Hand-over note after visiting the pruning co-operative

The co-operative hires pruning sets to forest owners. It wants a tree-climbing pruning head: two people hang it on a standing trunk, it drives itself up, takes the branches off and comes back down. Ladders and pole saws are too slow and hurt people. They would take 40 a year.

What it has to do:
- Trunks from 120 to 250 mm across, pruned to 12 m and sometimes 15 m.
- Branches up to 35 mm, climbing at 4 m/s.
- No cuts in the bark, and stubs no longer than 10 mm.
- It must not drop if the oil or the air fails.

What it connects to: their tractor power unit, which already has the radio control, oil valve and emergency stop. It gives 60 L/min of oil at 175 bar and air at 8 bar, through two DN12 hoses and one 8 mm air line in a 25 m bundle. About 20 kg of that hangs on the head at full height. A snagged bundle can pull with 1.2 kN.

Handling: 50 kg without hoses, for two people over rough ground. With the hoses off it goes in a crate 0.9 m each way.

Conditions: outdoors, wet, -15 to 40 °C, with resin and chips everywhere. Members repair their own sets, so wear parts must come off with hand tools and standard items must be available from any dealer.

Money: they will pay about 30,000 euro. We need to build it for 15,000 or less.

Our side is the usual for a machinery builder: welding, machining, sheet and tube work and assembly in house. Foundries, forges, moulders, gear cutters, heat treaters, grinders and coaters are within a day's drive.

## Design

**What the tree asks**

I take 9 N per mm² of branch section for green wood. A 35 mm branch has 962 mm², so it asks 8.7 kN. The oil supply cannot push that hard through bark, but a moving head can. I expect about 57.5 kg, and ½ × 57.5 × 4² = 460 J. The cut takes at most 8.7 kN × 35 mm = 303 J. So the knives stand still on the head and its momentum shears the branch.

Head and hanging hose weigh 77.5 × 9.81 = 760 N. The grip must exceed that on every trunk.

**Layout**

| Choice | Taken | Alternative, and why it loses |
|---|---|---|
| Traction | two belts in a 90° V | Two driven tyres put up to 1.35 kN each on one patch of bark. A belt spreads it over three rollers, 188 mm from lowest to highest. |
| Back pressure | one free wheel on an arm | A third driven belt adds mass and a drive, and a stronger clamp can give the missing grip without it, if the bark bears the wheel. |
| Drive | one motor, 1:1 bevel pair | With two motors in parallel, the oil runs to the belt that slips. |
| Cutting | fixed edges, momentum | A powered shear must stop at every whorl. |
| Upper knives | on a tilting carrier | Between 120 and 250 mm trunks the bark in the V moves 27 mm. Rigid knives would leave stubs that long. |
| Frame | laser-cut, welded aluminium | Steel of the same sizes weighs 2.9 times as much. Castings need patterns that 40 sets a year at this price don't repay. |

The belt axes are 360 mm apart. At 500 mm the head would stand 928 mm tall and miss the crate.

By estimate the centre of mass lies 96 mm behind the trunk's axis and some 95 mm below the handles. Grips round the handles' front bends would sit about 90 mm ahead of it, and the lifted head would tip. So each handle runs straight from 147 to 43 mm behind that axis, and has its grip there.

**Grip from a single air cylinder**

An 80 mm cylinder gives 4,021 N at 8 bar. The worst trunk is the thickest: the arm stands furthest out, and the cylinder's lever falls to 113 mm. Less 5 % friction, that is 4,021 × 0.95 × 0.113 = 432 N m. The contact force's line passes 278 mm from the arm's pivot, so the wheel presses with 1.55 kN. The V turns this into 2.1 kN on the two belts together, and at a friction of 0.6 they hold 1.27 kN. The wheel sits 213 mm above the drive axes, between the lowest and highest rollers, so it presses both ends of the belts onto the bark.

**Force on each axis**

| Axis | Needs | Has |
|---|---|---|
| Climb | 0.76 kN | 3.6 kN from the motor (150 N m / 41.4 mm), 1.27 kN of grip |
| Clamp arm | 0.36 friction to hold the weight | 0.6 assumed |
| Four swinging knives | to close and stay on the bark; torque still to be worked out | 14 N m × 17/19 = 12.5 N m each |
| Carrier | 33 N m, estimated, when both upper knives lever it off | 295 N × 123 mm = 36 N m |

A 63 cm³ orbital motor turns at about 920 rpm on 60 L/min. Pulleys of 26 teeth at 10 mm pitch then give 3.99 m/s without a reducer. Holding the weight asks about 31 bar, and a full snag raises that to 81 bar, which a setting of 60 bar would miss by 21. So a counterbalance valve in the motor, set to 105 bar, 1.3 times the snag's pressure, holds the head, but for a slow creep, with either hose cut. A check valve on the clamp cylinder does the same for air. A relief valve at 8.5 bar lets the wheel back as the trunk thickens on the way down.

**Knives that take the blow in their pivots**

Two lower knives reach round the trunk, staggered by 75 mm so that their tips can overlap. Two shorter knives and a fixed centre blade ride on the carrier. With the branch near its tip, lower knife A loads its pivot with 8.7 kN × 238 mm = 2,060 N m. Floor and roof bushes 67 mm apart take that as 31 kN each. The pivot is therefore carried by 15 mm plates, and the vane actuator stands beside it behind a spur pair, out of the blow. Skids stand 4 mm proud of the blades and keep the edges off the bark.

The blow then runs into the outer rail. Flanges make that rail a channel, and two posts inside each belt carry the load across to the centre frame.

**Pieces, materials, processes**

| Pieces | Material | Process and what it asks |
|---|---|---|
| Rails, decks, brackets, carrier, arm | 6061-T6 | laser-cut or sawn, TIG welded, brought back to T6, then seats machined; holes in the lower brackets' floors are reached through the roofs |
| Side knives | 42CrMo4 | investment cast with hub and teeth, 48 HRC, edge ground; one casting serves both upper sides |
| Centre blade; its foot | wear steel 450 HB; S355 | laser-cut, blade rolled, welded |
| Toothed pulleys | 7075-T6 | sawn from stock profile, bored, broached |
| Rollers, top pulleys | 6061-T6 | turned, hollowed between bearings |
| Drive shafts, hub, pinions, knife pins | 42CrMo4 | turned, pinions hobbed; shafts and knife pins ground |
| Roller axles; small pins | 7075-T6; stainless 303 | turned |
| Gear case | 6061-T6 | milled from a block |
| Handles; hoop and strap | S355; S235 | bent, welded |
| Guide pads, tube ducts | acetal | milled; turned |
| Skids | stainless 304 | laser-cut, ramps ground |

Heat treatment after welding is not optional. I estimate 130 to 160 MPa in the lower brackets outside their worst corners, and weld-softened 6061 yields at around 120.

**Bought parts and hoses**

Motor, valves, cylinders, actuators, T10 belts with their rubber treads, mitre gears, tyre and bearings are bought. The oil hoses run from the motor to a clamp on a steel anchor, so a snag pulls on the frame and not on the fittings. The head takes the unit's two DN12 hoses, and its 8 mm air line at the clamp valve's filter. Air tubes to the lower knives cross inside the belts in plastic ducts.

**Building and repairing it**

1. Weld the frame, rails, arm and carrier, heat treat them, machine the seats and coat them.
2. Build the gearbox on the bench and slide it up between the inner rails.
3. Draw on the pulleys, add rollers and belts, and close each unit with its outer rail.
4. Fit the motor and tension the belts by the eccentric top axles.
5. Fit the lower knives, carrier, hoop, arm, clamp cylinder, valves and tubes.

For a new belt, the outer rail comes off with hex keys and spanners. Skids come off with one or two screws.

**Check against the brief**

| Target | Verdict |
|---|---|
| 120 to 250 mm trunks | Met by the arm's travel: it needs about 16° either way and has 25° in, 50° out |
| 12 to 15 m | To be tested; grip is 1.7 times head and hose at the worst trunk |
| 35 mm branches | To be tested; energy suffices for one at a time, but the corners of knife A's bracket must be thickened first |
| 4 m/s | To be tested; 3.99 m/s by calculation at full flow, with nothing in hand; if it falls short, toothed pulleys and belts need a tooth more, and top pulleys and rollers 3.2 mm more diameter to match |
| Bark uncut | To be tested; edges stand 4 mm off at the skids, but the stronger clamp's wheel will press one patch with at least 2.4 kN (1.55 × 1.96 / 1.27) |
| Stubs to 10 mm | Missed in places: rigid arcs stand an estimated 12 to 19 mm off at worst. Would the co-operative take that? If not, a hinge in each side knife has to be worked out |
| No drop on failure | To be tested; without oil the head creeps by the motor's leakage, and how long the trapped air keeps its grip has to be measured |
| 1.2 kN snag | Missed: with the weight it asks 1.96 kN of grip, against 1.27. Anchor to be tested; by estimate its bend sees about 200 MPa, against 355 |
| 50 kg | Missed: estimated 57.5 kg. Carrier and wheel arm, by estimate 7.5 and 4 kg, must come off by locking quick pins and travel apart. Would the co-operative carry it in parts? The carrier's fork pin can't get out between the guide pads, so the places of these pins have to be worked out, and whether the 46 kg left stays under 50 with the stronger clamp and thicker brackets |
| 0.9 m crate | Met: 788 mm tall, about 730 mm at the widest side |
| Outdoors, wet, -15 to 40 °C, resin and chips | To be tested; coated frame, sealed bearings, drained air filter, windows in the lower deck for chips to fall through |
| Hand tools, dealer parts | Missed in part: skids, knives, belts and wheel come off with hand tools, but bearings need a press and the coated belts are made to order. We sell rollers on their axles, pulleys and gearbox with bearings fitted, supply a puller for the pulleys, and stock the belts |
| 15,000 euro | Not costed, which must be done before release; served by plate work, one motor and stock gears |

These points stay open:
- Two 35 mm branches at once ask up to 607 J and can stall the head. I must ask the co-operative whether a second run at them will do; if not, the head needs more speed or mass.
- A full snag plus the weight exceeds the grip, so the belts slip. The head could slide onto someone, so cylinder, wheel, arm and their mounts must be sized for more than 1.96 kN of grip at the friction measured on wet bark, at a cost in mass and bark pressure.
- With the rated branch at the tip of knife A, small corners of its bracket reach yield by my estimate. They are the first places to prove and inspect. A crack could drop the knife, so they must be thickened until they stay below yield and repeated blows start no crack.
- The carrier's preload has only 3 N m in hand, over an estimate. The levering moment has to be worked out, and a bigger preload cylinder fitted if that margin goes.

The model that follows has no stronger clamp, thicker bracket corners, quick pins or knife hinges yet. Grip, bracket corners, weight, carrier preload, cost and the co-operative's answers hold up its release.

design.py (build123d, millimetres) builds the pieces and their assembly, and ends with product, the parts list, where each made piece names the folder of its shop programs. Its other words: bodies: what moves as one, the first standing still; joins: how the copies of a body hold; joints: a tree, each at 0 in the pose drawn; stops: copies that meet at the end of a range; loops: pins that close a linkage; couples: gears, screws, belts and cables; cables: drawn only; order: each copy with the way it comes from, and how far; show: about six seconds of the product at work; stands: false if it is held, hung or bolted down; mounted: what a wall, door or bench holds; along: threaded on before the wire is fixed; carries: the load of its use; yearly: how many are made in a year; spec: the ratings, loads, sizes and flows of such a product; drives: what moves each axis; tools: tool points with their payload; tolerances: datums, sizes and fits that matter, by piece. Part 1 of 5:

FILE: design.py
"""Tree-climbing pruning head: two belts in a V carry it up a trunk, a wheel presses from behind, five knives shear the branches off."""

import math
from typing import NamedTuple

from build123d import *


# The trunk stands on the z axis. Belt unit A (motor) lies toward +x, unit B (wheel arm) toward +y.
# In a unit, u runs away from the trunk and w outward across the belt; on the bisector, p runs away from the trunk and q across.
# Heights are measured from the drive axes.
HEIGHT = 320  # drive axes above the ground
TRUNK_D, TRUNK_L, SQUEEZE = 188, 1500, 1  # the clamp presses the treads in

# Belts
AXIS = 155  # drive and tension pulleys, from the middle of a 190 mm trunk
CENTRES = 360
BELT_W, BELT_R = 90, 60
BELT_PITCH, PULLEY_TEETH = 10, 26  # T10
BELT_TEETH = PULLEY_TEETH + 2 * CENTRES // BELT_PITCH
PULLEY_D, TOOTH_H, BELT_BACK = 80.9, 2.5, 2
TOOTH_TIP, TOOTH_ROOT, TOOTH_PLAY = 3.5, 5.3, 0.7  # T10 to ISO 17396
CLEATS, GROOVE_W, GROOVE_DEEP, CLEAT_CHAMFER = 36, 4, 12, 5
GUIDE_W, GUIDE_RIB_H = 13, 6  # tracking rib inside the belt
GUIDE_GROOVE_W, GUIDE_GROOVE_DEEP = 14, 4.5  # below the tips of the belt's teeth
IDLER_D = PULLEY_D - 2 * TOOTH_H
ROLLER_D, ROLLER_L, ROLLER_BORE, ROLLER_WALL = 56, 88, 38, 2.5  # rollers and top pulleys are hollowed between their bearings
ROLLER_U, ROLLER_Z = 145, (103, 206, 291)
IDLER_RECESS, IDLER_RECESS_DEEP = (50, 70), 11  # a ring recess in each end of the top pulleys
PULLEY_HOLE_D, PULLEY_HOLE_R, PULLEY_HOLES = 9, 27.5, 10  # lighten the toothed pulleys
POST_U, POST_Z, POST_SIZE, POST_HOLE = AXIS, {"A": (62, 250), "B": (153, 250)}, (56, 20), 30  # blocks inside each belt carry the knife's blow across to the frame
POST_SPIGOT, POST_SPIGOT_U, POST_RECESS, POST_PLAY = 18, 137, 6, 0.06  # each ends in a blind recess of the outer rail
POST_SCREW_U = 168  # on B, screws take the wheel arm's pull
ECCENTRIC, FLATS, FLATS_L = 3, 17, 3  # a cone spanner beside the belt turns the top axle, which tensions the belt
SPIGOT_D, SPIGOT_L, TENSION_HOLE = 12, 7.5, 10.2  # that axle turns on a spigot in the outer rail, and one screw in the inner rail locks it
AXLE_D, AXLE_COLLAR, AXLE_BORE = 20, 24, 13
AXLE_RECESS, SLIP = 4, 0.03  # the roller axles sit in recesses of both rails, and so dowel them together; the play of a spigot
B6004, B6205, B6808 = (20, 27, 42, 12), (25, 33.6, 52, 15), (40, 44, 52, 7)  # sealed ball bearings with C3 play: bore, inner ring, outside, width
LEAD = 0.5  # lead-in chamfers
K6, N7, G7 = 0.008, -0.024, 0.025  # bearing seats are drawn to the middles of these ISO 286 bands: shafts of 20 to 40, bores of 52
SEAT_PRESS, PRESS, KEY_PLAY = 0.025, 0.02, 0.06  # tight: a bearing in a turning aluminium seat, a key in its shaft; free: a key in its hub

# Rails
RAIL_IN, RAIL_T, RAIL_W = 48, 8, 80
RAIL_OUT = RAIL_IN + RAIL_T
RAIL_FRONT, RAIL_REAR = AXIS - RAIL_W / 2, AXIS + RAIL_W / 2
RAIL_FOOT = -82
SKIM, SKIM_TOP = 0.5, 60  # the gear case's seats are milled square to each other
CASE_FACE = RAIL_OUT - SKIM
INNER_FOOT, INNER_TOP, SHAFT_SLOT = -43, 422, 36  # inner rails; the slot clears the inner ring of a 6205
FLANGE_OUT = 72
FLOOR_Z = {"A": 442, "B": 367}  # of the lower knives' brackets
RIB_U, RIB_H, RIB_Z = (RAIL_FRONT, RAIL_FRONT + 5), 8, (RAIL_FOOT + 10, 270)  # the low rib of rail B
FRONT_T, FRONT_OUT = 12, 78  # a flange on its front edge makes each rail a channel under its knife
FRONT_FOOT, FRONT_RISE = {"A": (56, 64), "B": (170, 52)}, {"A": 220, "B": 240}  # height and w of its foot; it has its full depth from this height on
FRONT_U = RAIL_FRONT - FRONT_T
FRONT_SWELL_W, FRONT_SWELL_Z = 36, 412  # above belt A it deepens inward, so that the longest knife doesn't rack its bracket
REAR_FOOT = {"A": 50, "B": RAIL_FOOT + 10}
REAR_WAIST = 105
REAR_GUSSET = {"A": [(FLANGE_OUT, 140), (84, 272), (REAR_WAIST, 300)], "B": [(FLANGE_OUT, 215), (REAR_WAIST, 270)]}
TUBE_HOLE_D, TUBE_HOLE = 15, {"A": (179, 307), "B": (178, 271)}  # air tubes cross inside each belt in a duct
DUCT_D, DUCT_BORE, DUCT_PLAY = 16, 12.5, 0.4
STRAP_EYE, STRAP_EYE_D = (226, 110), 12

# Motor: SAE A two-bolt flange, 25 mm keyed shaft, G1/2 ports
MOTOR_PILOT, MOTOR_BOLTS, MOTOR_FLANGE_T = 82.55, 106.4, 14
MOTOR_D, MOTOR_L, MOTOR_SHAFT_L = 82, 135, 56
MOTOR_PORTS, MOTOR_PORT_FACE = [(18, -37), (-18, -72)], 46
PAD_T, PAD_R, PAD_EAR = 12, 47, 16
MOTOR_W = RAIL_OUT + PAD_T
PILOT_DEEP, HUB_PASS = 3.2, 54  # the pad's recess for the motor's pilot, the rail's hole for the hub
MOTOR_HUB_L, MOTOR_HUB_COLLAR, MOTOR_HUB_PRESS = 44, 12, 0.05  # a steel hub, keyed into pulley A, runs in its own bearing and takes the motor's shaft
HUB_KEY = (8, 7, 40, 4)  # DIN 6885, opposite the motor's key
CARTRIDGE_AT, CARTRIDGE_D, CARTRIDGE_IN, CARTRIDGE_OUT = (-34, 33, -37), 20, 35, 29  # the counterbalance valve, from below in the motor's port block
ADAPTER_H, ELBOW_H, ELBOW_L = 28, 55, 26
HOSE_D, FERRULE_D, HOSE_END_L = 21, 27, 48  # DN12 compact two-braid hose to EN 857 2SC, 275 bar, which bends to R130
G12, G14, G18 = 20.96, 13.16, 9.73  # pipe threads, major diameter

# Bevel gear, packed with fluid grease
SHAFT_D, COLLAR_D, GEAR_SEAT_D = 25, 30, 20
PULLEY_BORE, PULLEY_PRESS = 24, 0.02  # a threaded rod in the shaft's end draws each pulley on cold, so that no bearing is heated or pressed through
END_SEAT_W, END_SEAT_D = -3.5, 29  # then a screw, at 25 N m, holds it by a washer on this seat
SEAL_LEAD, SEAL_LEAD_ANGLE = 1.5, 20  # lead-ins for the seal, to DIN 3760
MITRE_M, MITRE_Z, MITRE_FACE, MITRE_BACK, MITRE_L, MITRE_HUB = 4.5, 16, 17, 59, 34, 46
SHAFT_SEAT_L, SHAFT_COLLAR_L, SHAFT_L = 33, 25.5, 125
SHAFT_W = MITRE_BACK - AXIS - SHAFT_SEAT_L  # its inner end
KEY_8, KEY_6, KEY_4 = (8, 7, 32, 4), (6, 6, 25, 3.5), (4, 4, 20, 2.5)  # DIN 6885: width, height, length, depth in the shaft
KEY_8_AT, KEY_6_AT, MOTOR_KEY_AT = 105, 16.5, 38
KEYWAY_8, KEYWAY_4 = 3.3, 1.8  # depth in the hub
CASE_H, CASE_LEG, CASE_CHAMFER, CASE_FRONT = 86, 96, 146, 76
ROOM_BACK, ROOM_END, ROOM_HALF, ROOM_R, ROOM_REAR, CASE_FLOOR = 84, 141, 42, 11, 180, 4
SEAL_D, SEAL_W, SEAL_DEEP, SEAL_PASS = 47, 7, 25, 34
CASE_BOLTS = [(a, b) for a in (-29, 29) for b in (-29, 29)]
CASE_DOWEL, DOWEL, DOWEL_SLOT, DOWEL_PULLER = (0, 35), (6, 16), (9, 6.04), (4, 6)  # the rails' faces place the case; one dowel in rail A, with a puller thread, sets its height by a level slot
DOWEL_HOLE = 5.98  # an undersize dowel reamer, for a press fit in aluminium
GASKET_T, GASKET_SQUEEZED = 1, 0.8
LID_T, LID_SCREWS, VENT = 5, [at[::s] for at in ((115, 74), (196, 76), (190, 149)) for s in (1, -1)], (160, 160)
STUB_COLLAR, STUB_NOSE, STUB_FLOAT = 26, 5, 1  # the 6205 holds drive B endways, and the 6004 slides on its stub
DISTANCE_L, DISTANCE_BORE = CASE_FACE - BELT_W / 2, SHAFT_D + 0.2  # ring between a pulley and its 6205

# Decks, top plate and what stands on them
DECK_T, DECK_Z, DECK_GAP = 6, 182, 64
UPPER_DECK_Z = DECK_Z + DECK_T + DECK_GAP
CYLINDER_Z = DECK_Z + DECK_T + DECK_GAP / 2
CYLINDER_PIVOT = (278, 395)
DECK_WEB, DECK_WEB_T = ((75, 192), (284, 332)), 4
DOUBLER_T, DOUBLER_L, DOUBLER_W, DOUBLER_SCREW = 4, 66, 36, 32
DOUBLER_HOLE = (CYLINDER_PIVOT[0], CYLINDER_PIVOT[1] - DOUBLER_SCREW)  # a flush screw clocks each doubler
TOP_Z, TOP_T, TOP_REAR, TONGUE_END, TONGUE_HALF = 316, 8, 226, 298, 45
REGULATOR, REGULATOR_SCREWS = (246, 100), [(-17, 17), (17, 17)]
KNOB_SLOT = (62, 36)  # in the upper deck, for two fingers and the knob's lift
CLAMP_VALVE, CLAMP_VALVE_SCREWS = (232, 232), [(-22, 0), (22, 0)]
KNIFE_VALVE_P, KNIFE_VALVE_SCREWS, BUTTON = 274, [(-4, 24), (10, 24)], (4, -24)
KNIFE_VALVE_PORTS, KNIFE_VALVE_ROWS = (-24, -12, 12, 24), (-10.5, -19)

# Handles and rear hoop
TUBE_D, TUBE_WALL = 25, 1.5
HANDLE_W, HANDLE_Z = 88, 334
HANDLE_PLATE_T, HANDLE_SCREWS = 8, 50
HANDLE_BENDS = [(130, 125, 50), (105, 55, 50)]  # feed, angle, radius; the straight between the bends lies beside the centre of mass, and has the grip
HANDLE_TAIL = {"A": 150, "B": 70}
GRIP_T, GRIP_START, GRIP_BARE, GRIP_PITCH = 1.5, 241, {"A": 200, "B": 120}, 22
HOOP_Z, HOOP_HALF, HOOP_R, HOOP_APEX = 317, 60, 40, 410
PEG_COLLAR, PEG_L, PEG_D, PEG_SCREW = 6, 36, 21.6, 14  # pegs inside the hoop
HOOP_START = TOP_REAR + PEG_COLLAR
STRAP_Z, STRAP_T, STRAP_W, STRAP_SLOPE, STRAP_R = 376, 4, 40, 62, 5
STRAP_POST, POST_D, POST_L = (243, 36), 14, STRAP_Z - TOP_Z - TOP_T


class Blade(NamedTuple):
    """A side knife about its pivot: x runs along its root, y toward the trunk. Angles are those of its arc, from the root."""
    radius: float  # of the inner face
    face: float  # from the pivot to that face
    sweep: float
    thick: tuple  # at root, middle and tip
    sharp: tuple  # the ground edges: 1 toward +z, -1 toward -z
    edge_angle: float
    run_out: float  # where the full edge starts
    spacers: tuple
    skew: float  # of the line from its pivot to its pinion; this and the headings count from the actuator's x axis, toward the trunk
    shut: float  # its heading with the vane on the inner stop, a little inside a 120 mm trunk


# Knives: sized for a 35 mm branch near a tip. Their roots are cranked toward the bark, and the lower tips overlap on a 250 mm trunk.
KNIFE_H, KNIFE_LAND, KNIFE_TIP_R, KNIFE_BLEND = 50, 0.6, 5, 8
HEEL_LAND, HEEL_ANGLE, RUN_OUT_PAST = 2.5, 55, 4  # the lower knives' blunt edge; a bevel runs out in a cone, so much wider than the root is thick
LOWER_A = Blade(130, 20, 124, (22, 16.5, 9), (-1,), 40, 16, (67, 93, 119), 15, 177)
LOWER_B = LOWER_A._replace(sweep=106, sharp=(1,), spacers=(67, 96))
UPPER = Blade(114, 25, 77, (14, 11, 7), (1, -1), 30, 15, (45, 71), 0, 142)  # one casting serves left and right
HEADINGS = (135, 140, 112)
SPACER_L, SPACER_W, SPACER_T, SPACER_R = 38, 12, 5, 3  # skids that hold the edge 4 mm off the bark
SPACER_RAMP, SPACER_NOSE, POCKET_DEEP, POCKET_PLAY = 20, 0.6, 1, 0.3  # their ramps end inside their pockets
FIXED_P, FIXED_R, FIXED_HALF, FIXED_H, FIXED_T, FIXED_ANGLE = 101.5, 114, 32, 80, 8, 30  # the centre blade takes the upper blades' keener edge
SKID, SKID_R, SKID_Z, SKID_SCREWS = (66, 44), 6, 35, (-12, 12)  # the centre blade's skid bears the carrier's 3.1 kN on the bark at 1.8 MPa
FOOT_T, FOOT_HALF, FOOT_TAB = 8, 55, 10
GEAR_M, KNIFE_Z, PINION_Z, GEAR_W, ROOT_R = 2.5, 17, 19, 14, 0.8  # teeth from actuator to knife
KNIFE_BACKLASH, BACKLASH, SECTOR_START = 0.3, 0.2, -36  # the knife's teeth are cast, from this angle on
GEAR_CENTRES = GEAR_M * (KNIFE_Z + PINION_Z) / 2
KNIFE_GAP, FLOOR_T, ROOF_T = 52, 15, 15
BUSH, BUSH_LEAD = (20, 23, 16.5, 30, 1.5), 1  # bore, outside, length, flange, flange thickness
HUB_D, HUB_L, HUB_FACE = 36, 48.6, 44  # between the bushes' flanges
PIVOT_D = BUSH[0]  # an upper knife has its bushes in its hub; a lower one, with its longer reach, turns with its pin in bushes of floor and roof
KNIFE_PIN_HEAD, KNIFE_PIN_GROOVE = (26, 3), (18, 7)  # the lower pin hangs by its head, and a set screw in the hub grips its groove
PINION_HUB_D, PINION_HUB_L, PINION_SCREW = 26, 18, 7
PINION_TOP_L, PINION_BUSH = 13, (12, 16, 12)  # the pinion's top runs on a dowel or plug in the roof, which spares the actuator's bearings
PINION_DOWEL_L, PINION_DOWEL_HOLE = 28, 11.98  # an upper pinion's m6 dowel is pressed into a hole from an undersize reamer
TAP_PASS = 7  # every hole in a bracket's floor is machined through a hole in its roof
ACTUATOR_U, ACTUATOR_W, VANE_HALF = 153, 96, 50  # the key swings so far each way from the actuator's x axis
ACTUATOR_SIZE, ACTUATOR_H, ACTUATOR_BOSS, ACTUATOR_PILOT, ACTUATOR_SHAFT = 66, 48, 11, 25, 12
ACTUATOR_SCREWS = [(a, b) for a in (-26, 26) for b in (-26, 26)]
ACTUATOR_SEAT, ACTUATOR_PORTS, ACTUATOR_KEY_AT = 40, [(14, -9), (14, 9)], 26
BRACKET_OUT, BRACKET_ROUND, BRACKET_TONGUE, TONGUE_R = 138, 12, 20, 22
COVER_U, COVER_T = (124, 164), 12  # the cover takes up to 20 kN of the couple between floor and roof
BUMPER_D, BUMPER_H, BUMPER_STUD = 10, 8, 8  # each knife opens against one, of hard polyurethane, which then bears its actuator's full torque

# Upper carrier
STEM_P, STEM_Z, STEM_T = 150, 230, 10  # its pin between the decks
STEM_FRONT, STEM_REAR, STEM_FOOT = 131, 165, 209
STEM_HOLE, STEM_HOLE_D = (172, 506), 38  # lightens the stem between the two actuators
STEM_BUSH, STEM_BOSS, STEM_EYE = (16, 18, 12, 24, 1), (28, 22), 21  # two composite bushes in a welded boss
FLANGE_T, FLANGE_HALF, FLANGE_PLAY = 12, 28, 0.2  # makes the stem a T, against a branch on one side knife
STEM_SLOT_W, DECK_SLOT_END, TOP_SLOT_END = 13, 176, 191.3
BOSS_PASS, BOSS_PASS_END = 25.4, 167  # the boss goes down through top plate and upper deck
GUIDE_Q, GUIDE_T, GUIDE_Z, GUIDE_H, GUIDE_REAR = 34, 12, 335, 60, 161  # two cheeks in a notch of the top plate back the acetal pads that guide the flange's edges
GUIDE_PAD_P, GUIDE_PEGS, GUIDE_PEG, GUIDE_PEG_PRESS = (112, 160), (134, 150), (10, 6), 0.08  # the flange keeps each pad on its two pegs
LUG_P, LUG_Q, LUG_T, LUG_EYE, PIN_D = (139, 178), 12.2, 10, 17, 12
PIN_WINDOW, PIN_WINDOW_U = (34, 18), 160  # in inner rail A, for the lugs' reamer and the stem's pin
CARRIER_Z, CARRIER_FLOOR_T, CARRIER_ROOF_T, CARRIER_ROUND, CHEEK_T = 539, 15, 12, 5, 8  # floor and roof take the upper knives' pins
CHEEK_FRONT, CARRIER_ROOF_REAR, CARRIER_REAR, CARRIER_HALF = 142, 190, 219, 77
UPPER_PIVOT_P, UPPER_Q = 130, 40
CARRIER_FRONT, UPPER_ACTUATOR_P = UPPER_PIVOT_P - TONGUE_R, UPPER_PIVOT_P + GEAR_CENTRES
CARRIER_ROOF_Z = CARRIER_Z + CARRIER_FLOOR_T + KNIFE_GAP
FOOT_SCREWS = [(UPPER_ACTUATOR_P + ACTUATOR_SCREWS[0][0], s * (UPPER_Q + ACTUATOR_SCREWS[0][1])) for s in (-1, 1)]  # the floors' inner threads are tapped through their holes
PRELOAD_Z, PRELOAD_NOSE, PRELOAD_L, PRELOAD_STROKE, PRELOAD_OUT = 353, 255, 116, 50, 36  # ISO 6432, bore 25
HANGER_T, HANGER_SLOT, CLEVIS_L, CLEVIS_SLOT, CLEVIS_PIN = 5, 22.4, 40, 20, 10  # rod fork to ISO 8140

# Wheel arm
ARM_PIVOT, ARM_Z, ARM_T, ARM_HALF = (-240, 170), 213, 8, 24
WHEEL = (-165, -143)
WHEEL_D, WHEEL_W, WHEEL_HUB, TYRE_LUGS, WHEEL_FLOAT = 260, 85, 75, 48, 0.2
WHEEL_TURN = -51  # on a 150 mm trunk the axle lies square to the bisector
AXLE_SHOULDER, BLOCK_L, BLOCK_W = 9, 66, 40
LEVER_L, LEVER_HALF, FORK_R, FORK_GAP = 128, 18, 21, 28
JOGGLE_START, JOGGLE_R, JOGGLE_ANGLE = 45, 36, {1: 6, -1: 25}  # upper and lower flange
ARM_WEB_T, ARM_WEB_START, LEVER_WEB = 5, 36, (20, 94)
BOSS_D, BRACKET_T, BRACKET_GAP = 36, 8, 33  # bracket from rail B to the pivot
CYLINDER_D, CYLINDER_CLEVIS, CYLINDER_L, CYLINDER_STROKE, CYLINDER_SHUT = 89, 38, 300, 140, 443  # stroke and length
ARM_SWING = (-25, 50)  # the cylinder's two ends stop it: from well past the grip on a 120 mm trunk to clear of a 250 mm one
CYLINDER_ROD, CYLINDER_HOLES, CYLINDER_PORTS = 25, 25, (60, 316)
ROD_END_L, ROD_PIN_D, CYLINDER_EYE = 64, 16, 16
ARM_SLEEVE_BORE, NECK_D, CYLINDER_SLEEVE_BORE = 10.2, 16, 12.2
GUARD_T, GUARD_R, GUARD_L, GUARD_OUT, GUARD_TOP, GUARD_DEEP = 3, 3, 290, 53, 14, 88

# Hose anchor
CUFF, CUFF_TURN, CUFF_D, CUFF_L, CLAMP_BOSS = (298, 100, 12), 60, 58, 40, 43
ANCHOR_T, ANCHOR_R, ANCHOR_U, ANCHOR_FOOT, ANCHOR_HALF = 8, 12, (205, 249), -24, 18  # bracket from the rail to the clamp
ANCHOR_HOLES = [(sum(ANCHOR_U) / 2, z) for z in (-11, 29)]

CORE = {4: 3.3, 5: 4.2, 6: 5, 8: 6.8, 10: 8.5, 12: 10.2}  # tap drills
CLEAR = {4: 4.5, 5: 5.5, 6: 6.6, 8: 9, 10: 11, 12: 13}
COUNTERSINK = {4: 9, 8: 18}  # ISO 10642
UP = (Align.CENTER, Align.CENTER, Align.MIN)
DOWN = (Align.CENTER, Align.CENTER, Align.MAX)


def polar(r, angle, about=(0, 0)):
    return about[0] + r * math.cos(math.radians(angle)), about[1] + r * math.sin(math.radians(angle))


def on_bisector(p, q):
    return (p - q) / math.sqrt(2), (p + q) / math.sqrt(2)


def outline(corners, plane=Plane.XY):
    """A flat shape through corners (x, y) or (x, y, radius)."""
    with BuildSketch(plane) as shape:
        Polygon(*[c[:2] for c in corners], align=None)
        for x, y, radius in [c for c in corners if len(c) == 3]:
            fillet(shape.vertices().sort_by_distance((x, y, 0))[0], radius)
    return shape.sketch


def lozenge(middle, ear, span, plane=Plane.XY):
    """A two-bolt flange along x: a round middle, and an ear at each bolt."""
    slant = math.degrees(math.acos((middle - ear) / (span / 2)))
    with BuildSketch(plane) as shape:
        with BuildLine():
            tip = CenterArc((span / 2, 0), ear, -slant, 2 * slant)
            top = CenterArc((0, 0), middle, slant, 180 - 2 * slant)
            tail = CenterArc((-span / 2, 0), ear, 180 - slant, 2 * slant)
            bottom = CenterArc((0, 0), middle, 180 + slant, 180 - 2 * slant)
            for a, b in ((tip, top), (top, tail), (tail, bottom), (bottom, tip)):
                Line(a @ 1, b @ 0)
        make_face()
    return shape.sketch


def steps(sections, bore=0):
    """The half section of a shaft along z from 0, for (diameter, length) steps, with a lead-in at each end."""
    corners, z = [], 0
    for d, length in sections:
        corners += [(d / 2, z), (d / 2, z + length)]
        z += length
    first, last = corners[0][0], corners[-1][0]
    return outline([(bore / 2, 0), (first - LEAD, 0), (first, LEAD), *corners[1:-1], (last, z - LEAD), (last - LEAD, z), (bore / 2, z)], Plane.XZ)


def keyway(key, shaft, at):
    """The outline of a key's seat, on its floor, on the +x side of a shaft along z."""
    with BuildSketch(Plane.YZ.offset(shaft / 2 - key[3])) as seat:
        with Locations((0, at)):
            SlotOverall(key[2], key[0] - PRESS, rotation=90)
    return seat.sketch


# ---------------------------------------------------------------- centre frame

AXLE_HOLES = [(ROLLER_U, z) for z in ROLLER_Z]
TAP_DEEP = {4: (10, 13), 5: (12, 16), 8: (20, 25), 10: (20, 26)}  # thread, drill


def axle_seats(face, way):
    """The roller axles' recesses and bolt holes, in the face z = face of a rail; way is the side of its belt."""
    return [Location((u, z, face), (90 - 90 * way, 0, 0)) for u, z in AXLE_HOLES]


def inner_rail(side):
    """Its belt runs on the +z side of A, and on the -z side of B."""
    face, way = (RAIL_T, 1) if side == "A" else (0, -1)
    lugs = [(RAIL_REAR, ANCHOR_FOOT - 8, 4), (ANCHOR_U[1], ANCHOR_FOOT, 6), (ANCHOR_U[1], 42, 6), (RAIL_REAR + 12, 54, 6), (RAIL_REAR + 8, 76, 10), (238, 98, 8), (238, 122, 8), (RAIL_REAR, 150, 10)]
    with BuildPart() as rail:
        extrude(outline([(RAIL_FRONT, INNER_FOOT, 3), (RAIL_REAR, INNER_FOOT, 3), *(lugs if side == "A" else []), (RAIL_REAR, INNER_TOP, 12), (RAIL_FRONT, INNER_TOP, 30)]), RAIL_T)
        with BuildSketch():
            with Locations((AXIS, INNER_FOOT)):
                SlotCenterToCenter(-2 * INNER_FOOT, SHAFT_SLOT, rotation=90)  # the gearbox slides in from below
            with Locations(TUBE_HOLE[side]):
                Circle(TUBE_HOLE_D / 2)
            with Locations((AXIS + ECCENTRIC, CENTRES)):
                Circle(TENSION_HOLE / 2)
            if side == "A":
                with Locations((AXIS + CASE_DOWEL[0], CASE_DOWEL[1])):
                    Circle(DOWEL_HOLE / 2)
                with Locations((PIN_WINDOW_U, STEM_Z)):
                    SlotOverall(*PIN_WINDOW)
                with Locations(STRAP_EYE):
                    Circle(STRAP_EYE_D / 2)
                with Locations(*ANCHOR_HOLES):
                    Circle(CLEAR[8] / 2)
        extrude(amount=RAIL_T, mode=Mode.SUBTRACT)
        with Locations(*axle_seats(face, way)):
            CounterBoreHole(CLEAR[12] / 2, AXLE_D / 2, AXLE_RECESS)
        with Locations(*[Location((AXIS + u, z, face), (90 - 90 * way, 0, 0)) for u, z in CASE_BOLTS]):
            CounterSinkHole(CLEAR[8] / 2, COUNTERSINK[8] / 2, counter_sink_angle=90)
        with Locations((AXIS, SKIM_TOP, RAIL_T - face)):
            Box(3 * RAIL_W, 2 * SKIM_TOP, 2 * SKIM, align=(Align.CENTER, Align.MAX, Align.CENTER), mode=Mode.SUBTRACT)
    return rail.part


def make_inner_rail_a():
    return inner_rail("A")


def make_inner_rail_b():
    return inner_rail("B")


POST_SPIGOT_L = POST_RECESS - 0.5


def rail_post(screwed):
    with BuildPart() as post:
        Box(*POST_SIZE, 2 * RAIL_IN, align=UP)
        with Locations((POST_SPIGOT_U - POST_U, 0, 2 * RAIL_IN)):
            Cylinder((POST_SPIGOT - POST_PLAY) / 2, POST_SPIGOT_L, align=UP)
        chamfer(post.edges().group_by(Axis.Z)[-1], LEAD)
        with Locations(Plane.XZ * Pos(0, RAIL_IN)):
            Hole(POST_HOLE / 2)
        if screwed:
            with Locations((POST_SCREW_U - POST_U, 0, 2 * RAIL_IN)):
                Hole(10 / 2, TAP_DEEP[10][0])
                Hole(CORE[10] / 2, TAP_DEEP[10][1])
    return post.part


def make_tie_post():
    return rail_post(screwed=False)


def make_rail_post():
    return rail_post(screwed=True)


DUCT_STEPS = [(TUBE_HOLE_D - DUCT_PLAY, RAIL_T), (DUCT_D, 2 * RAIL_IN - DUCT_PLAY), (TUBE_HOLE_D - DUCT_PLAY, RAIL_T)]


def make_tube_duct():
    with BuildPart() as duct:
        revolve(steps(DUCT_STEPS, DUCT_BORE), Axis.Z)
    return duct.part


def deck_outline():
    x, y = CYLINDER_PIVOT
    return outline([(RAIL_FRONT + 5, RAIL_OUT), (RAIL_REAR, RAIL_OUT), (RAIL_REAR + 12, 76, 6), (280, 76, 8), (x + 20, 320, 60), (x + 20, y + 20, 19), (x - 20, y + 20, 19), (x - 20, 332, 12),
                    (RAIL_OUT, RAIL_REAR + 2, 4), (RAIL_OUT, RAIL_FRONT + 5)])


def make_lower_deck():
    with BuildPart() as deck:
        extrude(deck_outline(), DECK_T)
        for window in ([(120, 185, 10), (185, 110, 10), (205, 150, 10), (190, 225, 10)], [(222, 142, 10), (264, 142, 10), (267, 204, 10), (214, 204, 10)]):
            extrude(outline(window), DECK_T, mode=Mode.SUBTRACT)  # chips fall through
        with BuildSketch():
            with Locations((REGULATOR[0], REGULATOR[1] - 30)):
                SlotCenterToCenter(60, 29, rotation=90)  # the filter bowl slides in here
            with Locations(CYLINDER_PIVOT):
                Circle(PIN_D / 2)
            with Locations(DOUBLER_HOLE):
                Circle(4 / 2)
            with Locations(*screws_of(REGULATOR, REGULATOR_SCREWS)):
                Circle(CLEAR[5] / 2)
            with Locations(*screws_of(CLAMP_VALVE, CLAMP_VALVE_SCREWS)):
                Circle(5 / 2)
        extrude(amount=DECK_T, mode=Mode.SUBTRACT)
    return deck.part


def screws_of(middle, screws):
    return [(middle[0] + a, middle[1] + b) for a, b in screws]


def make_upper_deck():
    with BuildPart() as deck:
        extrude(deck_outline(), DECK_T)
        extrude(outline([(160, 175, 10), (200, 135, 10), (262, 150, 10), (266, 262, 10), (200, 250, 10)]), DECK_T, mode=Mode.SUBTRACT)  # way for the air tubes
        with BuildSketch():
            with Locations(CYLINDER_PIVOT):
                Circle(PIN_D / 2)
            with Locations(DOUBLER_HOLE):
                Circle(4 / 2)
            with Locations(REGULATOR):
                SlotOverall(*KNOB_SLOT)
            with Locations(Rot(0, 0, 45)):
                Rectangle(2 * DECK_SLOT_END, STEM_SLOT_W)
                Rectangle(2 * BOSS_PASS_END, BOSS_PASS)
                Rectangle(2 * LUG_P[0], 2 * FLANGE_HALF + 2)
        extrude(amount=DECK_T, mode=Mode.SUBTRACT)
    return deck.part


def make_deck_web():
    with BuildPart() as web:
        with BuildSketch():
            Rectangle(round(math.dist(*DECK_WEB)), DECK_GAP)
        extrude(amount=DECK_WEB_T)
    return web.part


def make_stem_lug():
    with BuildPart() as lug:
        with BuildSketch():
            with Locations((sum(LUG_P) / 2 - STEM_P, 0)):
                Rectangle(LUG_P[1] - LUG_P[0], DECK_GAP)
            with Locations((0, STEM_Z - CYLINDER_Z)):
                Circle(LUG_EYE)
                Circle(STEM_BUSH[0] / 2, mode=Mode.SUBTRACT)
        extrude(amount=LUG_T)
    return lug.part


def on_inner_rail(q):
    """Where the inner rails' faces lie along the bisector, so far across it."""
    return RAIL_OUT * math.sqrt(2) + q


def make_top_plate():
    def half(s):
        notch, rear = GUIDE_Q + GUIDE_T, (RAIL_REAR - RAIL_OUT) / math.sqrt(2)
        return [(GUIDE_REAR, s * notch), *[(on_inner_rail(q), s * q) for q in (notch, rear)], (TOP_REAR, s * (HOOP_HALF + 17), 3), (TOP_REAR, s * TONGUE_HALF), (TONGUE_END, s * TONGUE_HALF, 8)]

    with BuildPart() as plate:
        extrude(outline(half(-1) + half(1)[::-1]), TOP_T)
        with BuildSketch():
            Rectangle(2 * TOP_SLOT_END, STEM_SLOT_W)  # its end stops the carrier
            Rectangle(2 * BOSS_PASS_END, BOSS_PASS)
            with Locations((210, -26), (210, 26)):
                RectangleRounded(48, 26, 6)  # air tubes to the upper knives
            with Locations((KNIFE_VALVE_P + BUTTON[0], BUTTON[1])):
                Circle(12)
            with Locations(*[(KNIFE_VALVE_P + p, q) for p, q in KNIFE_VALVE_SCREWS]):
                Circle(CLEAR[5] / 2)
            with Locations(*[(STRAP_POST[0], s * STRAP_POST[1]) for s in (-1, 1)]):
                Circle(6 / 2)
        extrude(amount=TOP_T, mode=Mode.SUBTRACT)
    return plate.part


def make_guide_cheek():
    """Drawn in p and height, from its pad's face outward; its mitred end lies on the inner rail."""
    with BuildPart() as cheek:
        extrude(outline([(on_inner_rail(GUIDE_Q), 0), (GUIDE_REAR, 0), (GUIDE_REAR, GUIDE_T), (on_inner_rail(GUIDE_Q + GUIDE_T), GUIDE_T)], Plane.XZ), GUIDE_H / 2, both=True)
        with Locations(*[(p, 0) for p in GUIDE_PEGS]):
            Hole(GUIDE_PEG[0] / 2)
    return cheek.part


GUIDE_PAD_T = GUIDE_Q - FLANGE_HALF - FLANGE_PLAY


def guide_pad_outline():
    with BuildSketch() as shape:
        with Locations((sum(GUIDE_PAD_P) / 2, 0)):
            RectangleRounded(GUIDE_PAD_P[1] - GUIDE_PAD_P[0], GUIDE_H, 3)
    return shape.sketch


def make_guide_pad():
    """Drawn as its cheek is."""
    with BuildPart() as pad:
        extrude(guide_pad_outline(), -GUIDE_PAD_T)
        with Locations(*[(p, 0) for p in GUIDE_PEGS]):
            Cylinder((GUIDE_PEG[0] + GUIDE_PEG_PRESS) / 2, GUIDE_PEG[1], align=UP)
        chamfer(pad.edges().group_by(Axis.Z)[-1], LEAD)
    return pad.part


def make_hoop_peg():
    with BuildPart() as peg:
        revolve(steps([(TUBE_D, PEG_COLLAR), (PEG_D, PEG_L)]), Axis.Z)
        with Locations(Plane.YZ * Pos(0, PEG_COLLAR + PEG_SCREW)):
            Hole(5 / 2)
    return peg.part


# ---------------------------------------------------------------- outer rails and lower knife brackets

MOTOR_HOLES = [(AXIS, s * MOTOR_BOLTS / 2) for s in (-1, 1)]


def bracket_top(side):
    return FLOOR_Z[side] + FLOOR_T + KNIFE_GAP + ROOF_T


def outer_rail(side):
    """Its belt runs on the -z side of A, and on the +z side of B."""
    face, way = (0, -1) if side == "A" else (RAIL_T, 1)
    top = bracket_top(side)
    with BuildPart() as rail:
        extrude(outline([(RAIL_FRONT, RAIL_FOOT, 4), (RAIL_REAR, RAIL_FOOT, 4), (RAIL_REAR, top), (RAIL_FRONT, top)]), RAIL_T)
        with BuildSketch():
            with Locations((AXIS + ECCENTRIC, CENTRES)):
                Circle(SPIGOT_D / 2)
            with Locations(TUBE_HOLE[side]):
                Circle(TUBE_HOLE_D / 2)
            with Locations((AXIS, 0)):
                Circle(HUB_PASS / 2 if side == "A" else AXLE_D / 2)  # the motor's hub passes; the stub axle sits
            if side == "A":
                with Locations(*MOTOR_HOLES):
                    Circle(CLEAR[12] / 2)  # the motor's screws end here, behind their threads in the pad
            else:
                with Locations(*[(POST_SCREW_U, z) for z in POST_Z[side]]):
                    Circle(CLEAR[10] / 2)
        extrude(amount=RAIL_T, mode=Mode.SUBTRACT)
        with Locations(*axle_seats(face, way)):
            CounterBoreHole(CLEAR[12] / 2, AXLE_D / 2, AXLE_RECESS)
        with Locations(*[Location((POST_SPIGOT_U, z, face), (90 - 90 * way, 0, 0)) for z in POST_Z[side]]):
            Hole(POST_SPIGOT / 2, POST_RECESS)
    return rail.part


def make_motor_rail():
    return outer_rail("A")


def make_arm_rail():
    return outer_rail("B")


def front_flange(side):
    """Drawn in w and height. It carries the bracket's floor, and runs on beside it to the roof."""
    (foot, out), floor, top = FRONT_FOOT[side], FLOOR_Z[side], bracket_top(side)
    inside = [(FRONT_SWELL_W, top, 10), (FRONT_SWELL_W, floor, 30), (RAIL_IN, FRONT_SWELL_Z, 30)] if side == "A" else [(RAIL_IN, top)]
    with BuildPart() as flange:
        extrude(outline([(RAIL_IN, foot), (out, foot, 2), (FRONT_OUT, FRONT_RISE[side], 30), (FRONT_OUT, floor), (RAIL_OUT, floor), (RAIL_OUT, top), *inside]), FRONT_T)
    return flange.part


def make_motor_rail_rib():
    return front_flange("A")


def make_arm_rail_stiffener():
    return front_flange("B")


def make_arm_rail_rib():
    with BuildPart() as rib:
        Box(RIB_U[1] - RIB_U[0], RIB_H, RIB_Z[1] - RIB_Z[0], align=UP)
    return rib.part


def rear_flange(side):
    foot, top, head = REAR_FOOT[side], bracket_top(side), FLOOR_Z[side] - ACTUATOR_H
    out = BRACKET_OUT - BRACKET_ROUND  # the round corners of floor and roof run out into the flange
    swell = [(REAR_WAIST, head - 18, 20), (out, head, 6)] if side == "A" else [(out, head - 18, 10)]
    with BuildPart() as flange:
        extrude(outline([(RAIL_OUT, foot), (FLANGE_OUT, foot + 10, 4), *[(*corner, 10) for corner in REAR_GUSSET[side]], *swell, (out, top, 3), (RAIL_OUT, top)]), RAIL_T)
        with Locations(*handle_holes()):
            Hole(6 / 2)
    return flange.part


def handle_holes():
    return [(HANDLE_W, HANDLE_Z + s * HANDLE_SCREWS / 2) for s in (-1, 1)]


def make_motor_rail_flange():
    return rear_flange("A")


def make_arm_rail_flange():
    return rear_flange("B")


def make_motor_pad():
    with BuildPart() as pad:
        extrude(lozenge(PAD_R, PAD_EAR, MOTOR_BOLTS), PAD_T)
        with Locations((0, 0, PAD_T)):
            CounterBoreHole((B6808[2] + G7) / 2, MOTOR_PILOT / 2, PILOT_DEEP)  # bored in one set-up: the hub's bearing and the motor are in line
        with GridLocations(MOTOR_BOLTS, 0, 2, 1):
            Hole(12 / 2)
    return pad.part


BRACKET_PIVOT = polar(GEAR_CENTRES, 180 - LOWER_A.skew)


def tongue(corners, start, end, centre, radius=TONGUE_R):
    """A flat shape through corners, whose last and first are joined round a knife's pivot, from the angle start to end."""
    with BuildSketch() as shape:
        add(outline([*corners, polar(radius, start, centre), polar(radius, end, centre)]))
        with Locations(centre):
            Circle(radius)
    return shape.sketch


def tangent(corner, centre, way, radius=TONGUE_R):
    """The angle at which a line from corner touches the tongue about centre."""
    reach = Vector(corner[:2]) - Vector(centre)
    return math.degrees(math.atan2(reach.Y, reach.X) + way * math.acos(radius / reach.length))


def bracket_outline():
    """Floor and roof of a lower knife's bracket, about the actuator's axis; +y points to the rail."""
    half, rear, rail, out = ACTUATOR_SIZE / 2 + 1, RAIL_REAR - RAIL_T - ACTUATOR_U, ACTUATOR_W - RAIL_OUT, ACTUATOR_W - BRACKET_OUT
    corners = [(-half, -16, 12), (-half, out, 5), (rear, out, BRACKET_ROUND), (rear, rail), (FRONT_U - ACTUATOR_U, rail)]
    return tongue(corners, *[tangent(corner, BRACKET_PIVOT, way, BRACKET_TONGUE) for corner, way in ((corners[-1], 1), (corners[0], -1))], BRACKET_PIVOT, BRACKET_TONGUE)


def bracket_plate(thick, screw_holes):
    """Floor and roof have the same bores, and are reamed as one from above. Either face may be up."""
    with BuildPart() as plate:
        extrude(bracket_outline(), thick)
        Hole(ACTUATOR_PILOT / 2)
        with Locations(*ACTUATOR_SCREWS):
            Hole(screw_holes / 2)
        with Locations(Location((*BRACKET_PIVOT, thick)), Location((*BRACKET_PIVOT, 0), (180, 0, 0))):
            CounterSinkHole(BUSH[1] / 2, BUSH[1] / 2 + BUSH_LEAD, counter_sink_angle=90)
    return plate.part


def make_knife_bracket_floor():
    return bracket_plate(FLOOR_T, 6)


def make_knife_bracket_roof():
    return bracket_plate(ROOF_T, TAP_PASS)


PLUG_STEPS = [(ACTUATOR_PILOT + 3, 1.5), (ACTUATOR_PILOT + 0.04, 10), (PINION_BUSH[0], 20)]


def make_pinion_plug():
    """It shuts the roof's bore over a lower pinion, and is driven out through that pinion."""
    with BuildPart() as plug:
        revolve(steps(PLUG_STEPS), Axis.Z)
        chamfer(plug.edges().filter_by(GeomType.CIRCLE).group_by(Axis.Z)[-3].sort_by(SortBy.RADIUS)[-1], LEAD)
    return plug.part


def bumper_seat(x, y, thick):
    """On the front edge of a plate, whose metal lies toward +x."""
    return Plane((x, y, thick / 2), z_dir=(-1, 0, 0))


def gear_cover(sight_hole):
    with BuildPart() as cover:
        with BuildSketch():
            Rectangle(COVER_U[1] - COVER_U[0], KNIFE_GAP)
            if sight_hole:
                with Locations((2, -12)):
                    Circle(sight_hole / 2, mode=Mode.SUBTRACT)
        extrude(amount=COVER_T)
        with Locations(bumper_seat((COVER_U[0] - COVER_U[1]) / 2, 0, COVER_T)):
            Hole(4 / 2, TAP_DEEP[4][0])
            Hole(CORE[4] / 2, TAP_DEEP[4][1])
    return cover.part


def make_gear_cover_a():
    return gear_cover(0)


def make_gear_cover_b():
    return gear_cover(14)


# ---------------------------------------------------------------- belts, pulleys, rollers


def on_belt(s, r):
    """The point at radius r that lies s along the belt's pitch line, from the foot of the outer run."""
    bend = BELT_PITCH * PULLEY_TEETH / 2
    s %= 2 * (CENTRES + bend)
    if s >= CENTRES + bend:
        x, y = on_belt(s - CENTRES - bend, r)
        return -x, CENTRES - y
    return (r, s) if s <= CENTRES else polar(r, 180 * (s - CENTRES) / bend, (0, CENTRES))


def belt_loop(r, plane=Plane.XY):
    with BuildSketch(plane) as loop:
        with Locations((0, CENTRES / 2)):
            SlotCenterToCenter(CENTRES, 2 * r, rotation=90)
    return loop.sketch


def make_timing_belt():
    land, tip = PULLEY_D / 2 + 0.1, IDLER_D / 2 + 0.02
    flanks = [(-TOOTH_ROOT / 2, land), (-TOOTH_TIP / 2, tip), (TOOTH_TIP / 2, tip), (TOOTH_ROOT / 2, land)]
    with BuildPart() as belt:
        extrude(belt_loop(PULLEY_D / 2 + BELT_BACK), BELT_W / 2, both=True)
        extrude(outline([on_belt(k * BELT_PITCH + s, r) for k in range(BELT_TEETH) for s, r in flanks]), BELT_W / 2, both=True, mode=Mode.SUBTRACT)
        with BuildSketch():
            add(belt_loop(land + 0.5))
            add(belt_loop(land - GUIDE_RIB_H), mode=Mode.SUBTRACT)
        extrude(amount=GUIDE_W / 2, both=True)  # tracking rib
    return belt.part


def cleats():
    """Where each cleat stands on the grooves' floor, and the way it points."""
    pitch = BELT_PITCH * BELT_TEETH / CLEATS
    rays = [(on_belt(k * pitch, BELT_R - GROOVE_DEEP), on_belt(k * pitch, BELT_R)) for k in range(CLEATS)]
    return [Location(a, math.degrees(math.atan2(b[1] - a[1], b[0] - a[0]))) for a, b in rays]


def make_belt_tread():
    """An even coat with cross grooves cut into it: all cleats are alike, and the grooves open where they round a pulley."""
    with BuildPart() as tread:
        with BuildSketch():
            with Locations(*[cleat * Pos(-3, 0) for cleat in cleats()]):
                Rectangle(GROOVE_DEEP + 4, BELT_PITCH * BELT_TEETH / CLEATS - GROOVE_W, align=(Align.MIN, Align.CENTER))
            add(belt_loop(BELT_R - GROOVE_DEEP))
            add(belt_loop(BELT_R), mode=Mode.INTERSECT)
            add(belt_loop(PULLEY_D / 2 + BELT_BACK), mode=Mode.SUBTRACT)
        extrude(amount=BELT_W / 2, both=True)
        with BuildPart(mode=Mode.INTERSECT) as crown:
            extrude(belt_loop(BELT_R + 1), BELT_W / 2, both=True)
            chamfer(crown.edges().filter_by(Plane.XY), CLEAT_CHAMFER + 1)
    return tread.part


def pulley_section():
    """T10 pulley stock; a groove lies on +y."""
    groove = []
    for width, r in ((TOOTH_ROOT + TOOTH_PLAY + 0.3, PULLEY_D / 2), (TOOTH_TIP + TOOTH_PLAY, IDLER_D / 2 - 0.2)):
        groove.append((r, math.degrees(width / PULLEY_D)))
    flanks = [(r, -a) for r, a in groove] + groove[::-1]
    return [polar(r, 90 + 360 * k / PULLEY_TEETH + a) for k in range(PULLEY_TEETH) for r, a in flanks]


def guide_groove(d):
    floor = min(d, IDLER_D) / 2 - GUIDE_GROOVE_DEEP
    return outline([(floor, -GUIDE_GROOVE_W / 2), (d, -GUIDE_GROOVE_W / 2), (d, GUIDE_GROOVE_W / 2), (floor, GUIDE_GROOVE_W / 2)], Plane.XZ)


def bearing_seat(end, way):
    """The half section of a 6004 seat that opens at z = end."""
    r, deep = (B6004[2] - SEAT_PRESS) / 2, B6004[3]
    return outline([(0, end), (r + LEAD, end), (r, end - way * LEAD), (r, end - way * deep), (0, end - way * deep)], Plane.XZ)


MOTOR_HUB_W = BELT_W / 2 - MOTOR_HUB_L  # its inner end
PULLEY_ROOM = BELT_W / 2 - END_SEAT_W - 1.5  # from the outer face down to the washer's recess
HUB_KEYWAY, CHIP_HOLE_D, CHIP_HOLE_W = B6808[0] / 2 + KEYWAY_8, 8.5, 2.5  # the keyway for the motor's hub ends in a cross hole


def pulley_holes(motor):
    return [polar(PULLEY_HOLE_R, 360 * k / PULLEY_HOLES) for k in range(motor, PULLEY_HOLES)]


def keyed_pulley(motor):
    with BuildPart() as pulley:
        extrude(outline(pulley_section()), BELT_W / 2, both=True)
        revolve(guide_groove(PULLEY_D), Axis.Z, mode=Mode.SUBTRACT)
        with Locations((0, 0, BELT_W / 2)):
            CounterBoreHole(PULLEY_BORE / 2, END_SEAT_D / 2, BELT_W / 2 - END_SEAT_W)
            if motor:
                CounterSinkHole(B6808[0] / 2, B6808[0] / 2 + LEAD, PULLEY_ROOM, 90)
            else:
                Hole(ROLLER_BORE / 2, PULLEY_ROOM)
        if not motor:
            revolve(bearing_seat(BELT_W / 2, 1), Axis.Z, mode=Mode.SUBTRACT)
        with Locations(Plane.YX.offset(BELT_W / 2)):
            Cone(PULLEY_BORE / 2, PULLEY_BORE / 2 + LEAD, LEAD, align=DOWN, mode=Mode.SUBTRACT)
        Box(PULLEY_BORE / 2 + KEYWAY_8, KEY_8[0] + KEY_PLAY, BELT_W, align=(Align.MIN, Align.CENTER, Align.CENTER), mode=Mode.SUBTRACT)
        if motor:
            with Locations((0, 0, CHIP_HOLE_W)):
                Box(HUB_KEYWAY, HUB_KEY[0] + KEY_PLAY, BELT_W, align=(Align.MIN, Align.CENTER, Align.MIN), mode=Mode.SUBTRACT)
                Cylinder(CHIP_HOLE_D / 2, PULLEY_D, rotation=(0, 90, 0), align=UP, mode=Mode.SUBTRACT)
        with Locations(*pulley_holes(motor)):
            Hole(PULLEY_HOLE_D / 2)
    return pulley.part


def make_motor_pulley():
    return keyed_pulley(motor=True)


def make_drive_pulley():
    return keyed_pulley(motor=False)


MOTOR_HUB_STEPS = [(B6808[0] + MOTOR_HUB_PRESS, MOTOR_HUB_L), (B6808[1] - 0.5, MOTOR_HUB_COLLAR), (B6808[0] + K6, B6808[3])]
MOTOR_HUB_BORE = SHAFT_D + 0.04


def make_motor_hub():
    length = sum(step[1] for step in MOTOR_HUB_STEPS)
    with BuildPart() as hub:
        revolve(steps(MOTOR_HUB_STEPS, MOTOR_HUB_BORE), Axis.Z)
        with Locations((0, 0, length)):
            Cone(MOTOR_HUB_BORE / 2, MOTOR_HUB_BORE / 2 + LEAD, LEAD, align=DOWN, mode=Mode.SUBTRACT)
        Box(SHAFT_D / 2 + KEYWAY_8, KEY_8[0] + KEY_PLAY, length, align=(Align.MIN, Align.CENTER, Align.MIN), mode=Mode.SUBTRACT)
        extrude(keyway(HUB_KEY, B6808[0], MOTOR_HUB_L / 2).rotate(Axis.Z, 180), HUB_KEY[1], mode=Mode.SUBTRACT)
    return hub.part


def roller_hollow(d):
    """The room in a roller as (diameter, half length): behind its rim, and behind the belt's groove."""
    return (d - 2 * ROLLER_WALL, ROLLER_L / 2 - B6004[3] - ROLLER_WALL), (min(d, IDLER_D) - 2 * (GUIDE_GROOVE_DEEP + ROLLER_WALL), GUIDE_GROOVE_W / 2 + ROLLER_WALL)

def plain_roller(d):
    (wide, end), (narrow, middle) = roller_hollow(d)
    half = [(0, end), (wide / 2, end), (wide / 2, middle), (narrow / 2, middle)]
    with BuildPart() as roller:
        Cylinder(d / 2, ROLLER_L)
        chamfer(roller.edges().filter_by(GeomType.CIRCLE), 1)
        revolve(guide_groove(d), Axis.Z, mode=Mode.SUBTRACT)
        Hole(ROLLER_BORE / 2)
        for way in (1, -1):
            revolve(bearing_seat(way * ROLLER_L / 2, way), Axis.Z, mode=Mode.SUBTRACT)
        revolve(outline(half + [(r, -z) for r, z in half[::-1]], Plane.XZ), Axis.Z, mode=Mode.SUBTRACT)
    return roller.part


def make_support_roller():
    return plain_roller(ROLLER_D)


def make_tension_pulley():
    with BuildPart() as pulley:
        add(plain_roller(IDLER_D))
        with BuildSketch(Plane.XY.offset(ROLLER_L / 2), Plane.YX.offset(ROLLER_L / 2)):
            Circle(IDLER_RECESS[1] / 2)
            Circle(IDLER_RECESS[0] / 2, mode=Mode.SUBTRACT)
        extrude(amount=-IDLER_RECESS_DEEP, mode=Mode.SUBTRACT)
    return pulley.part


AXLE_SEAT_L = RAIL_IN - ROLLER_L / 2 + B6004[3]
TENSION_STEPS = [(AXLE_D + K6, AXLE_SEAT_L), (AXLE_COLLAR, 2 * (RAIL_IN - AXLE_SEAT_L)), (AXLE_D + K6, AXLE_SEAT_L)]
AXLE_END = [(AXLE_D - SLIP, AXLE_RECESS + AXLE_SEAT_L - B6004[3] - 1), (AXLE_D + K6, B6004[3] + 1)]
AXLE_STEPS = [*AXLE_END, TENSION_STEPS[1], *AXLE_END[::-1]]


def make_roller_axle():
    """Its bolt takes only 50 N m, so that these ends don't sink into the rails; the thin nut locks it."""
    with BuildPart() as axle:
        revolve(steps(AXLE_STEPS, AXLE_BORE), Axis.Z)
    return axle.part


def make_tension_axle():
    """From the inner rail, z = 0; thread and spigot lie on one axis, off the bearings' toward +y."""
    with BuildPart() as axle:
        revolve(steps(TENSION_STEPS), Axis.Z)
        with Locations((0, ECCENTRIC, 2 * RAIL_IN)):
            Cylinder((SPIGOT_D - SLIP) / 2, SPIGOT_L, align=UP)
        chamfer(axle.edges().group_by(Axis.Z)[-1], LEAD)
        with Locations((0, ECCENTRIC, 0)):
            Hole(10 / 2, TAP_DEEP[10][0])
            Hole(CORE[10] / 2, TAP_DEEP[10][1])
        with Locations(*[(s * (FLATS + AXLE_D) / 2, 0, 2 * RAIL_IN) for s in (-1, 1)]):
            Box(AXLE_D, AXLE_D, FLATS_L, align=DOWN, mode=Mode.SUBTRACT)
    return axle.part


STUB_STEPS = [(AXLE_D - 0.015, STUB_NOSE + B6004[3] + STUB_FLOAT), (STUB_COLLAR, RAIL_IN - BELT_W / 2 - STUB_FLOAT), (AXLE_D - SLIP, SPIGOT_L)]


def make_stub_axle():
    with BuildPart() as stub:
        revolve(steps(STUB_STEPS, 12), Axis.Z)
    return stub.part


# ---------------------------------------------------------------- bevel gearbox

JOURNAL_L = B6205[3] + DISTANCE_L - 1
SHAFT_STEPS = [(GEAR_SEAT_D, SHAFT_SEAT_L), (COLLAR_D, SHAFT_COLLAR_L), (SHAFT_D + K6, JOURNAL_L), (PULLEY_BORE + PULLEY_PRESS, SHAFT_L - SHAFT_SEAT_L - SHAFT_COLLAR_L - JOURNAL_L)]
SEAL_LEAD_L = SEAL_LEAD / math.tan(math.radians(SEAL_LEAD_ANGLE))


def make_drive_shaft():
    r = COLLAR_D / 2
    with BuildPart() as shaft:
        revolve(steps(SHAFT_STEPS), Axis.Z)
        revolve(outline([(r - SEAL_LEAD, SHAFT_SEAT_L), (r, SHAFT_SEAT_L), (r, SHAFT_SEAT_L + SEAL_LEAD_L)], Plane.XZ), Axis.Z, mode=Mode.SUBTRACT)
        extrude(keyway(KEY_6, GEAR_SEAT_D, KEY_6_AT), KEY_6[1], mode=Mode.SUBTRACT)
        extrude(keyway(KEY_8, PULLEY_BORE, KEY_8_AT), KEY_8[1], mode=Mode.SUBTRACT)
        with Locations((0, 0, SHAFT_L)):
            Hole(10 / 2, TAP_DEEP[10][0])
            Hole(CORE[10] / 2, TAP_DEEP[10][1])
    return shaft.part


def make_distance_ring():
    with BuildPart() as ring:
        revolve(steps([(COLLAR_D, DISTANCE_L)], DISTANCE_BORE), Axis.Z)
    return ring.part


def case_outline():
    near, far = AXIS - CASE_LEG / 2, AXIS + CASE_LEG / 2
    half = [(near, CASE_FRONT, 12), (near, CASE_FACE, 2), (far, CASE_FACE, 2), (far, CASE_CHAMFER, 10)]
    return outline(half + [(y, x, r) for x, y, r in half[::-1]])


def case_room():
    near, far = AXIS - ROOM_HALF, AXIS + ROOM_HALF
    half = [(near, ROOM_BACK, ROOM_R), (far, ROOM_BACK, ROOM_R), (far, ROOM_END, ROOM_R), (ROOM_REAR, ROOM_END, 5), (ROOM_REAR, VENT[1], ROOM_R)]
    return outline(half + [(y, x, r) for x, y, r in half[::-1]])


CASE_SEAT, CASE_FOOT, ROOM_FLOOR = B6205[2] + N7, -ROOM_HALF - CASE_FLOOR, -ROOM_HALF
CASE_FACES = [Plane((AXIS, CASE_FACE, 0), x_dir=(1, 0, 0), z_dir=(0, -1, 0)), Plane((CASE_FACE, AXIS, 0), x_dir=(0, -1, 0), z_dir=(-1, 0, 0))]
SEAL_MOUTH, DOWEL_DEEP = 1, DOWEL[1] - RAIL_T + SKIM + 1  # the chamfer of the seal's bore; the dowel ends flush with the rail


def make_gear_case():
    with BuildPart() as case:
        extrude(Pos(0, 0, CASE_FOOT) * case_outline(), CASE_H / 2 - CASE_FOOT)
        extrude(Pos(0, 0, ROOM_FLOOR) * case_room(), CASE_H, mode=Mode.SUBTRACT)
        with Locations(*CASE_FACES):
            CounterSinkHole(CASE_SEAT / 2, CASE_SEAT / 2 + LEAD, B6205[3], 90)
            Hole(SEAL_D / 2, SEAL_DEEP)
            Hole(SEAL_PASS / 2, ROOM_BACK - CASE_FACE + 1)
            with Locations((0, 0, -B6205[3])):
                Cone(SEAL_D / 2, SEAL_D / 2 + SEAL_MOUTH, SEAL_MOUTH, align=DOWN, mode=Mode.SUBTRACT)
            with Locations(*CASE_BOLTS):
                Hole(8 / 2, TAP_DEEP[8][0] - 2)
                Hole(CORE[8] / 2, TAP_DEEP[8][1] - 2)
        with BuildSketch(CASE_FACES[0]):
            with Locations(CASE_DOWEL):
                SlotOverall(*DOWEL_SLOT)
        extrude(amount=-DOWEL_DEEP, mode=Mode.SUBTRACT)
        with Locations(*[(x, y, CASE_H / 2) for x, y in LID_SCREWS]):
            Hole(5 / 2, TAP_DEEP[5][0])
            Hole(CORE[5] / 2, TAP_DEEP[5][1])
    return case.part


def make_gear_case_gasket():
    with BuildPart() as gasket:
        extrude(case_outline(), GASKET_T)
        extrude(case_room(), GASKET_T, mode=Mode.SUBTRACT)
        with Locations(*LID_SCREWS):
            Hole(CLEAR[5] / 2)
    return gasket.part


def make_gear_case_lid():
    with BuildPart() as lid:
        extrude(case_outline(), LID_T)
        with Locations(*LID_SCREWS):
            Hole(CLEAR[5] / 2)
        with Locations(VENT):
            Hole(G18 / 2)
    return lid.part


# ---------------------------------------------------------------- knives


def half_tooth(module, teeth, r, backlash=BACKLASH):
    """Half the angle of an involute tooth at radius r, in degrees; 20 degree pressure angle."""
    pitch, involute = module * teeth / 2, lambda a: math.tan(a) - a
    base = pitch * math.cos(math.radians(20))
    return math.degrees((math.pi * module - backlash) / (4 * pitch) + involute(math.radians(20)) - involute(math.acos(min(base / r, 1))))


def spur_teeth(teeth, root, angles, backlash):
    """A root circle with a tooth at each of these angles."""
    tip, base = GEAR_M * (teeth + 2) / 2, GEAR_M * teeth / 2 * math.cos(math.radians(20))
    radii = [base + (tip - base) * f for f in (0, 0.15, 0.4, 0.7, 1)]
    rise, fall = [[polar(r, s * half_tooth(GEAR_M, teeth, r, backlash)) for r in radii] for s in (-1, 1)]
    with BuildSketch() as tooth:
        with BuildLine():
            Spline(*rise)
            RadiusArc(rise[-1], fall[-1], -tip)
            Spline(*fall[::-1])
            Polyline(fall[0], (0, 0), rise[0])
        make_face()
    with BuildSketch() as gear:
        Circle(root)
        with Locations(*[Rot(0, 0, angle) for angle in angles]):
            add(tooth.sketch)
        fillet([v for v in gear.edges().filter_by(GeomType.LINE).vertices() if Vector(v).length < root + 0.01], ROOT_R)
    return gear.sketch


PINION_TOP = GEAR_W + PINION_TOP_L


def make_knife_pinion():
    """Its keyway lies under a tooth."""
    with BuildPart() as pinion:
        extrude(spur_teeth(PINION_Z, GEAR_M * (PINION_Z - 2.5) / 2, [360 * k / PINION_Z for k in range(PINION_Z)], BACKLASH), GEAR_W)
        with Locations((0, 0, -PINION_HUB_L)):
            Cylinder(PINION_HUB_D / 2, PINION_HUB_L + PINION_TOP, align=UP)
        with Locations((0, 0, PINION_TOP)):
            CounterBoreHole(ACTUATOR_SHAFT / 2, PINION_BUSH[1] / 2, PINION_BUSH[2])
            Cone(PINION_BUSH[1] / 2, PINION_BUSH[1] / 2 + LEAD, LEAD, align=DOWN, mode=Mode.SUBTRACT)
        Box(ACTUATOR_SHAFT / 2 + KEYWAY_4, KEY_4[0] + KEY_PLAY, 4 * GEAR_W, align=(Align.MIN, Align.CENTER, Align.CENTER), mode=Mode.SUBTRACT)
        with Locations(Plane.YZ * Pos(0, PINION_SCREW - PINION_HUB_L)):
            Cylinder(4 / 2, PINION_HUB_D, align=UP, mode=Mode.SUBTRACT)
    return pinion.part


def blade_point(blade, angle, out=0):
    """So far outside the inner face of a side knife."""
    return polar(blade.radius + out, angle - 90, (0, blade.face + blade.radius))


def on_blade(blade, angle, out=0):
    """A plane on a side knife: z points to the trunk, x along the pivot."""
    return Plane((*blade_point(blade, angle, out), 0), x_dir=(0, 0, 1), z_dir=(*polar(1, angle + 90), 0))
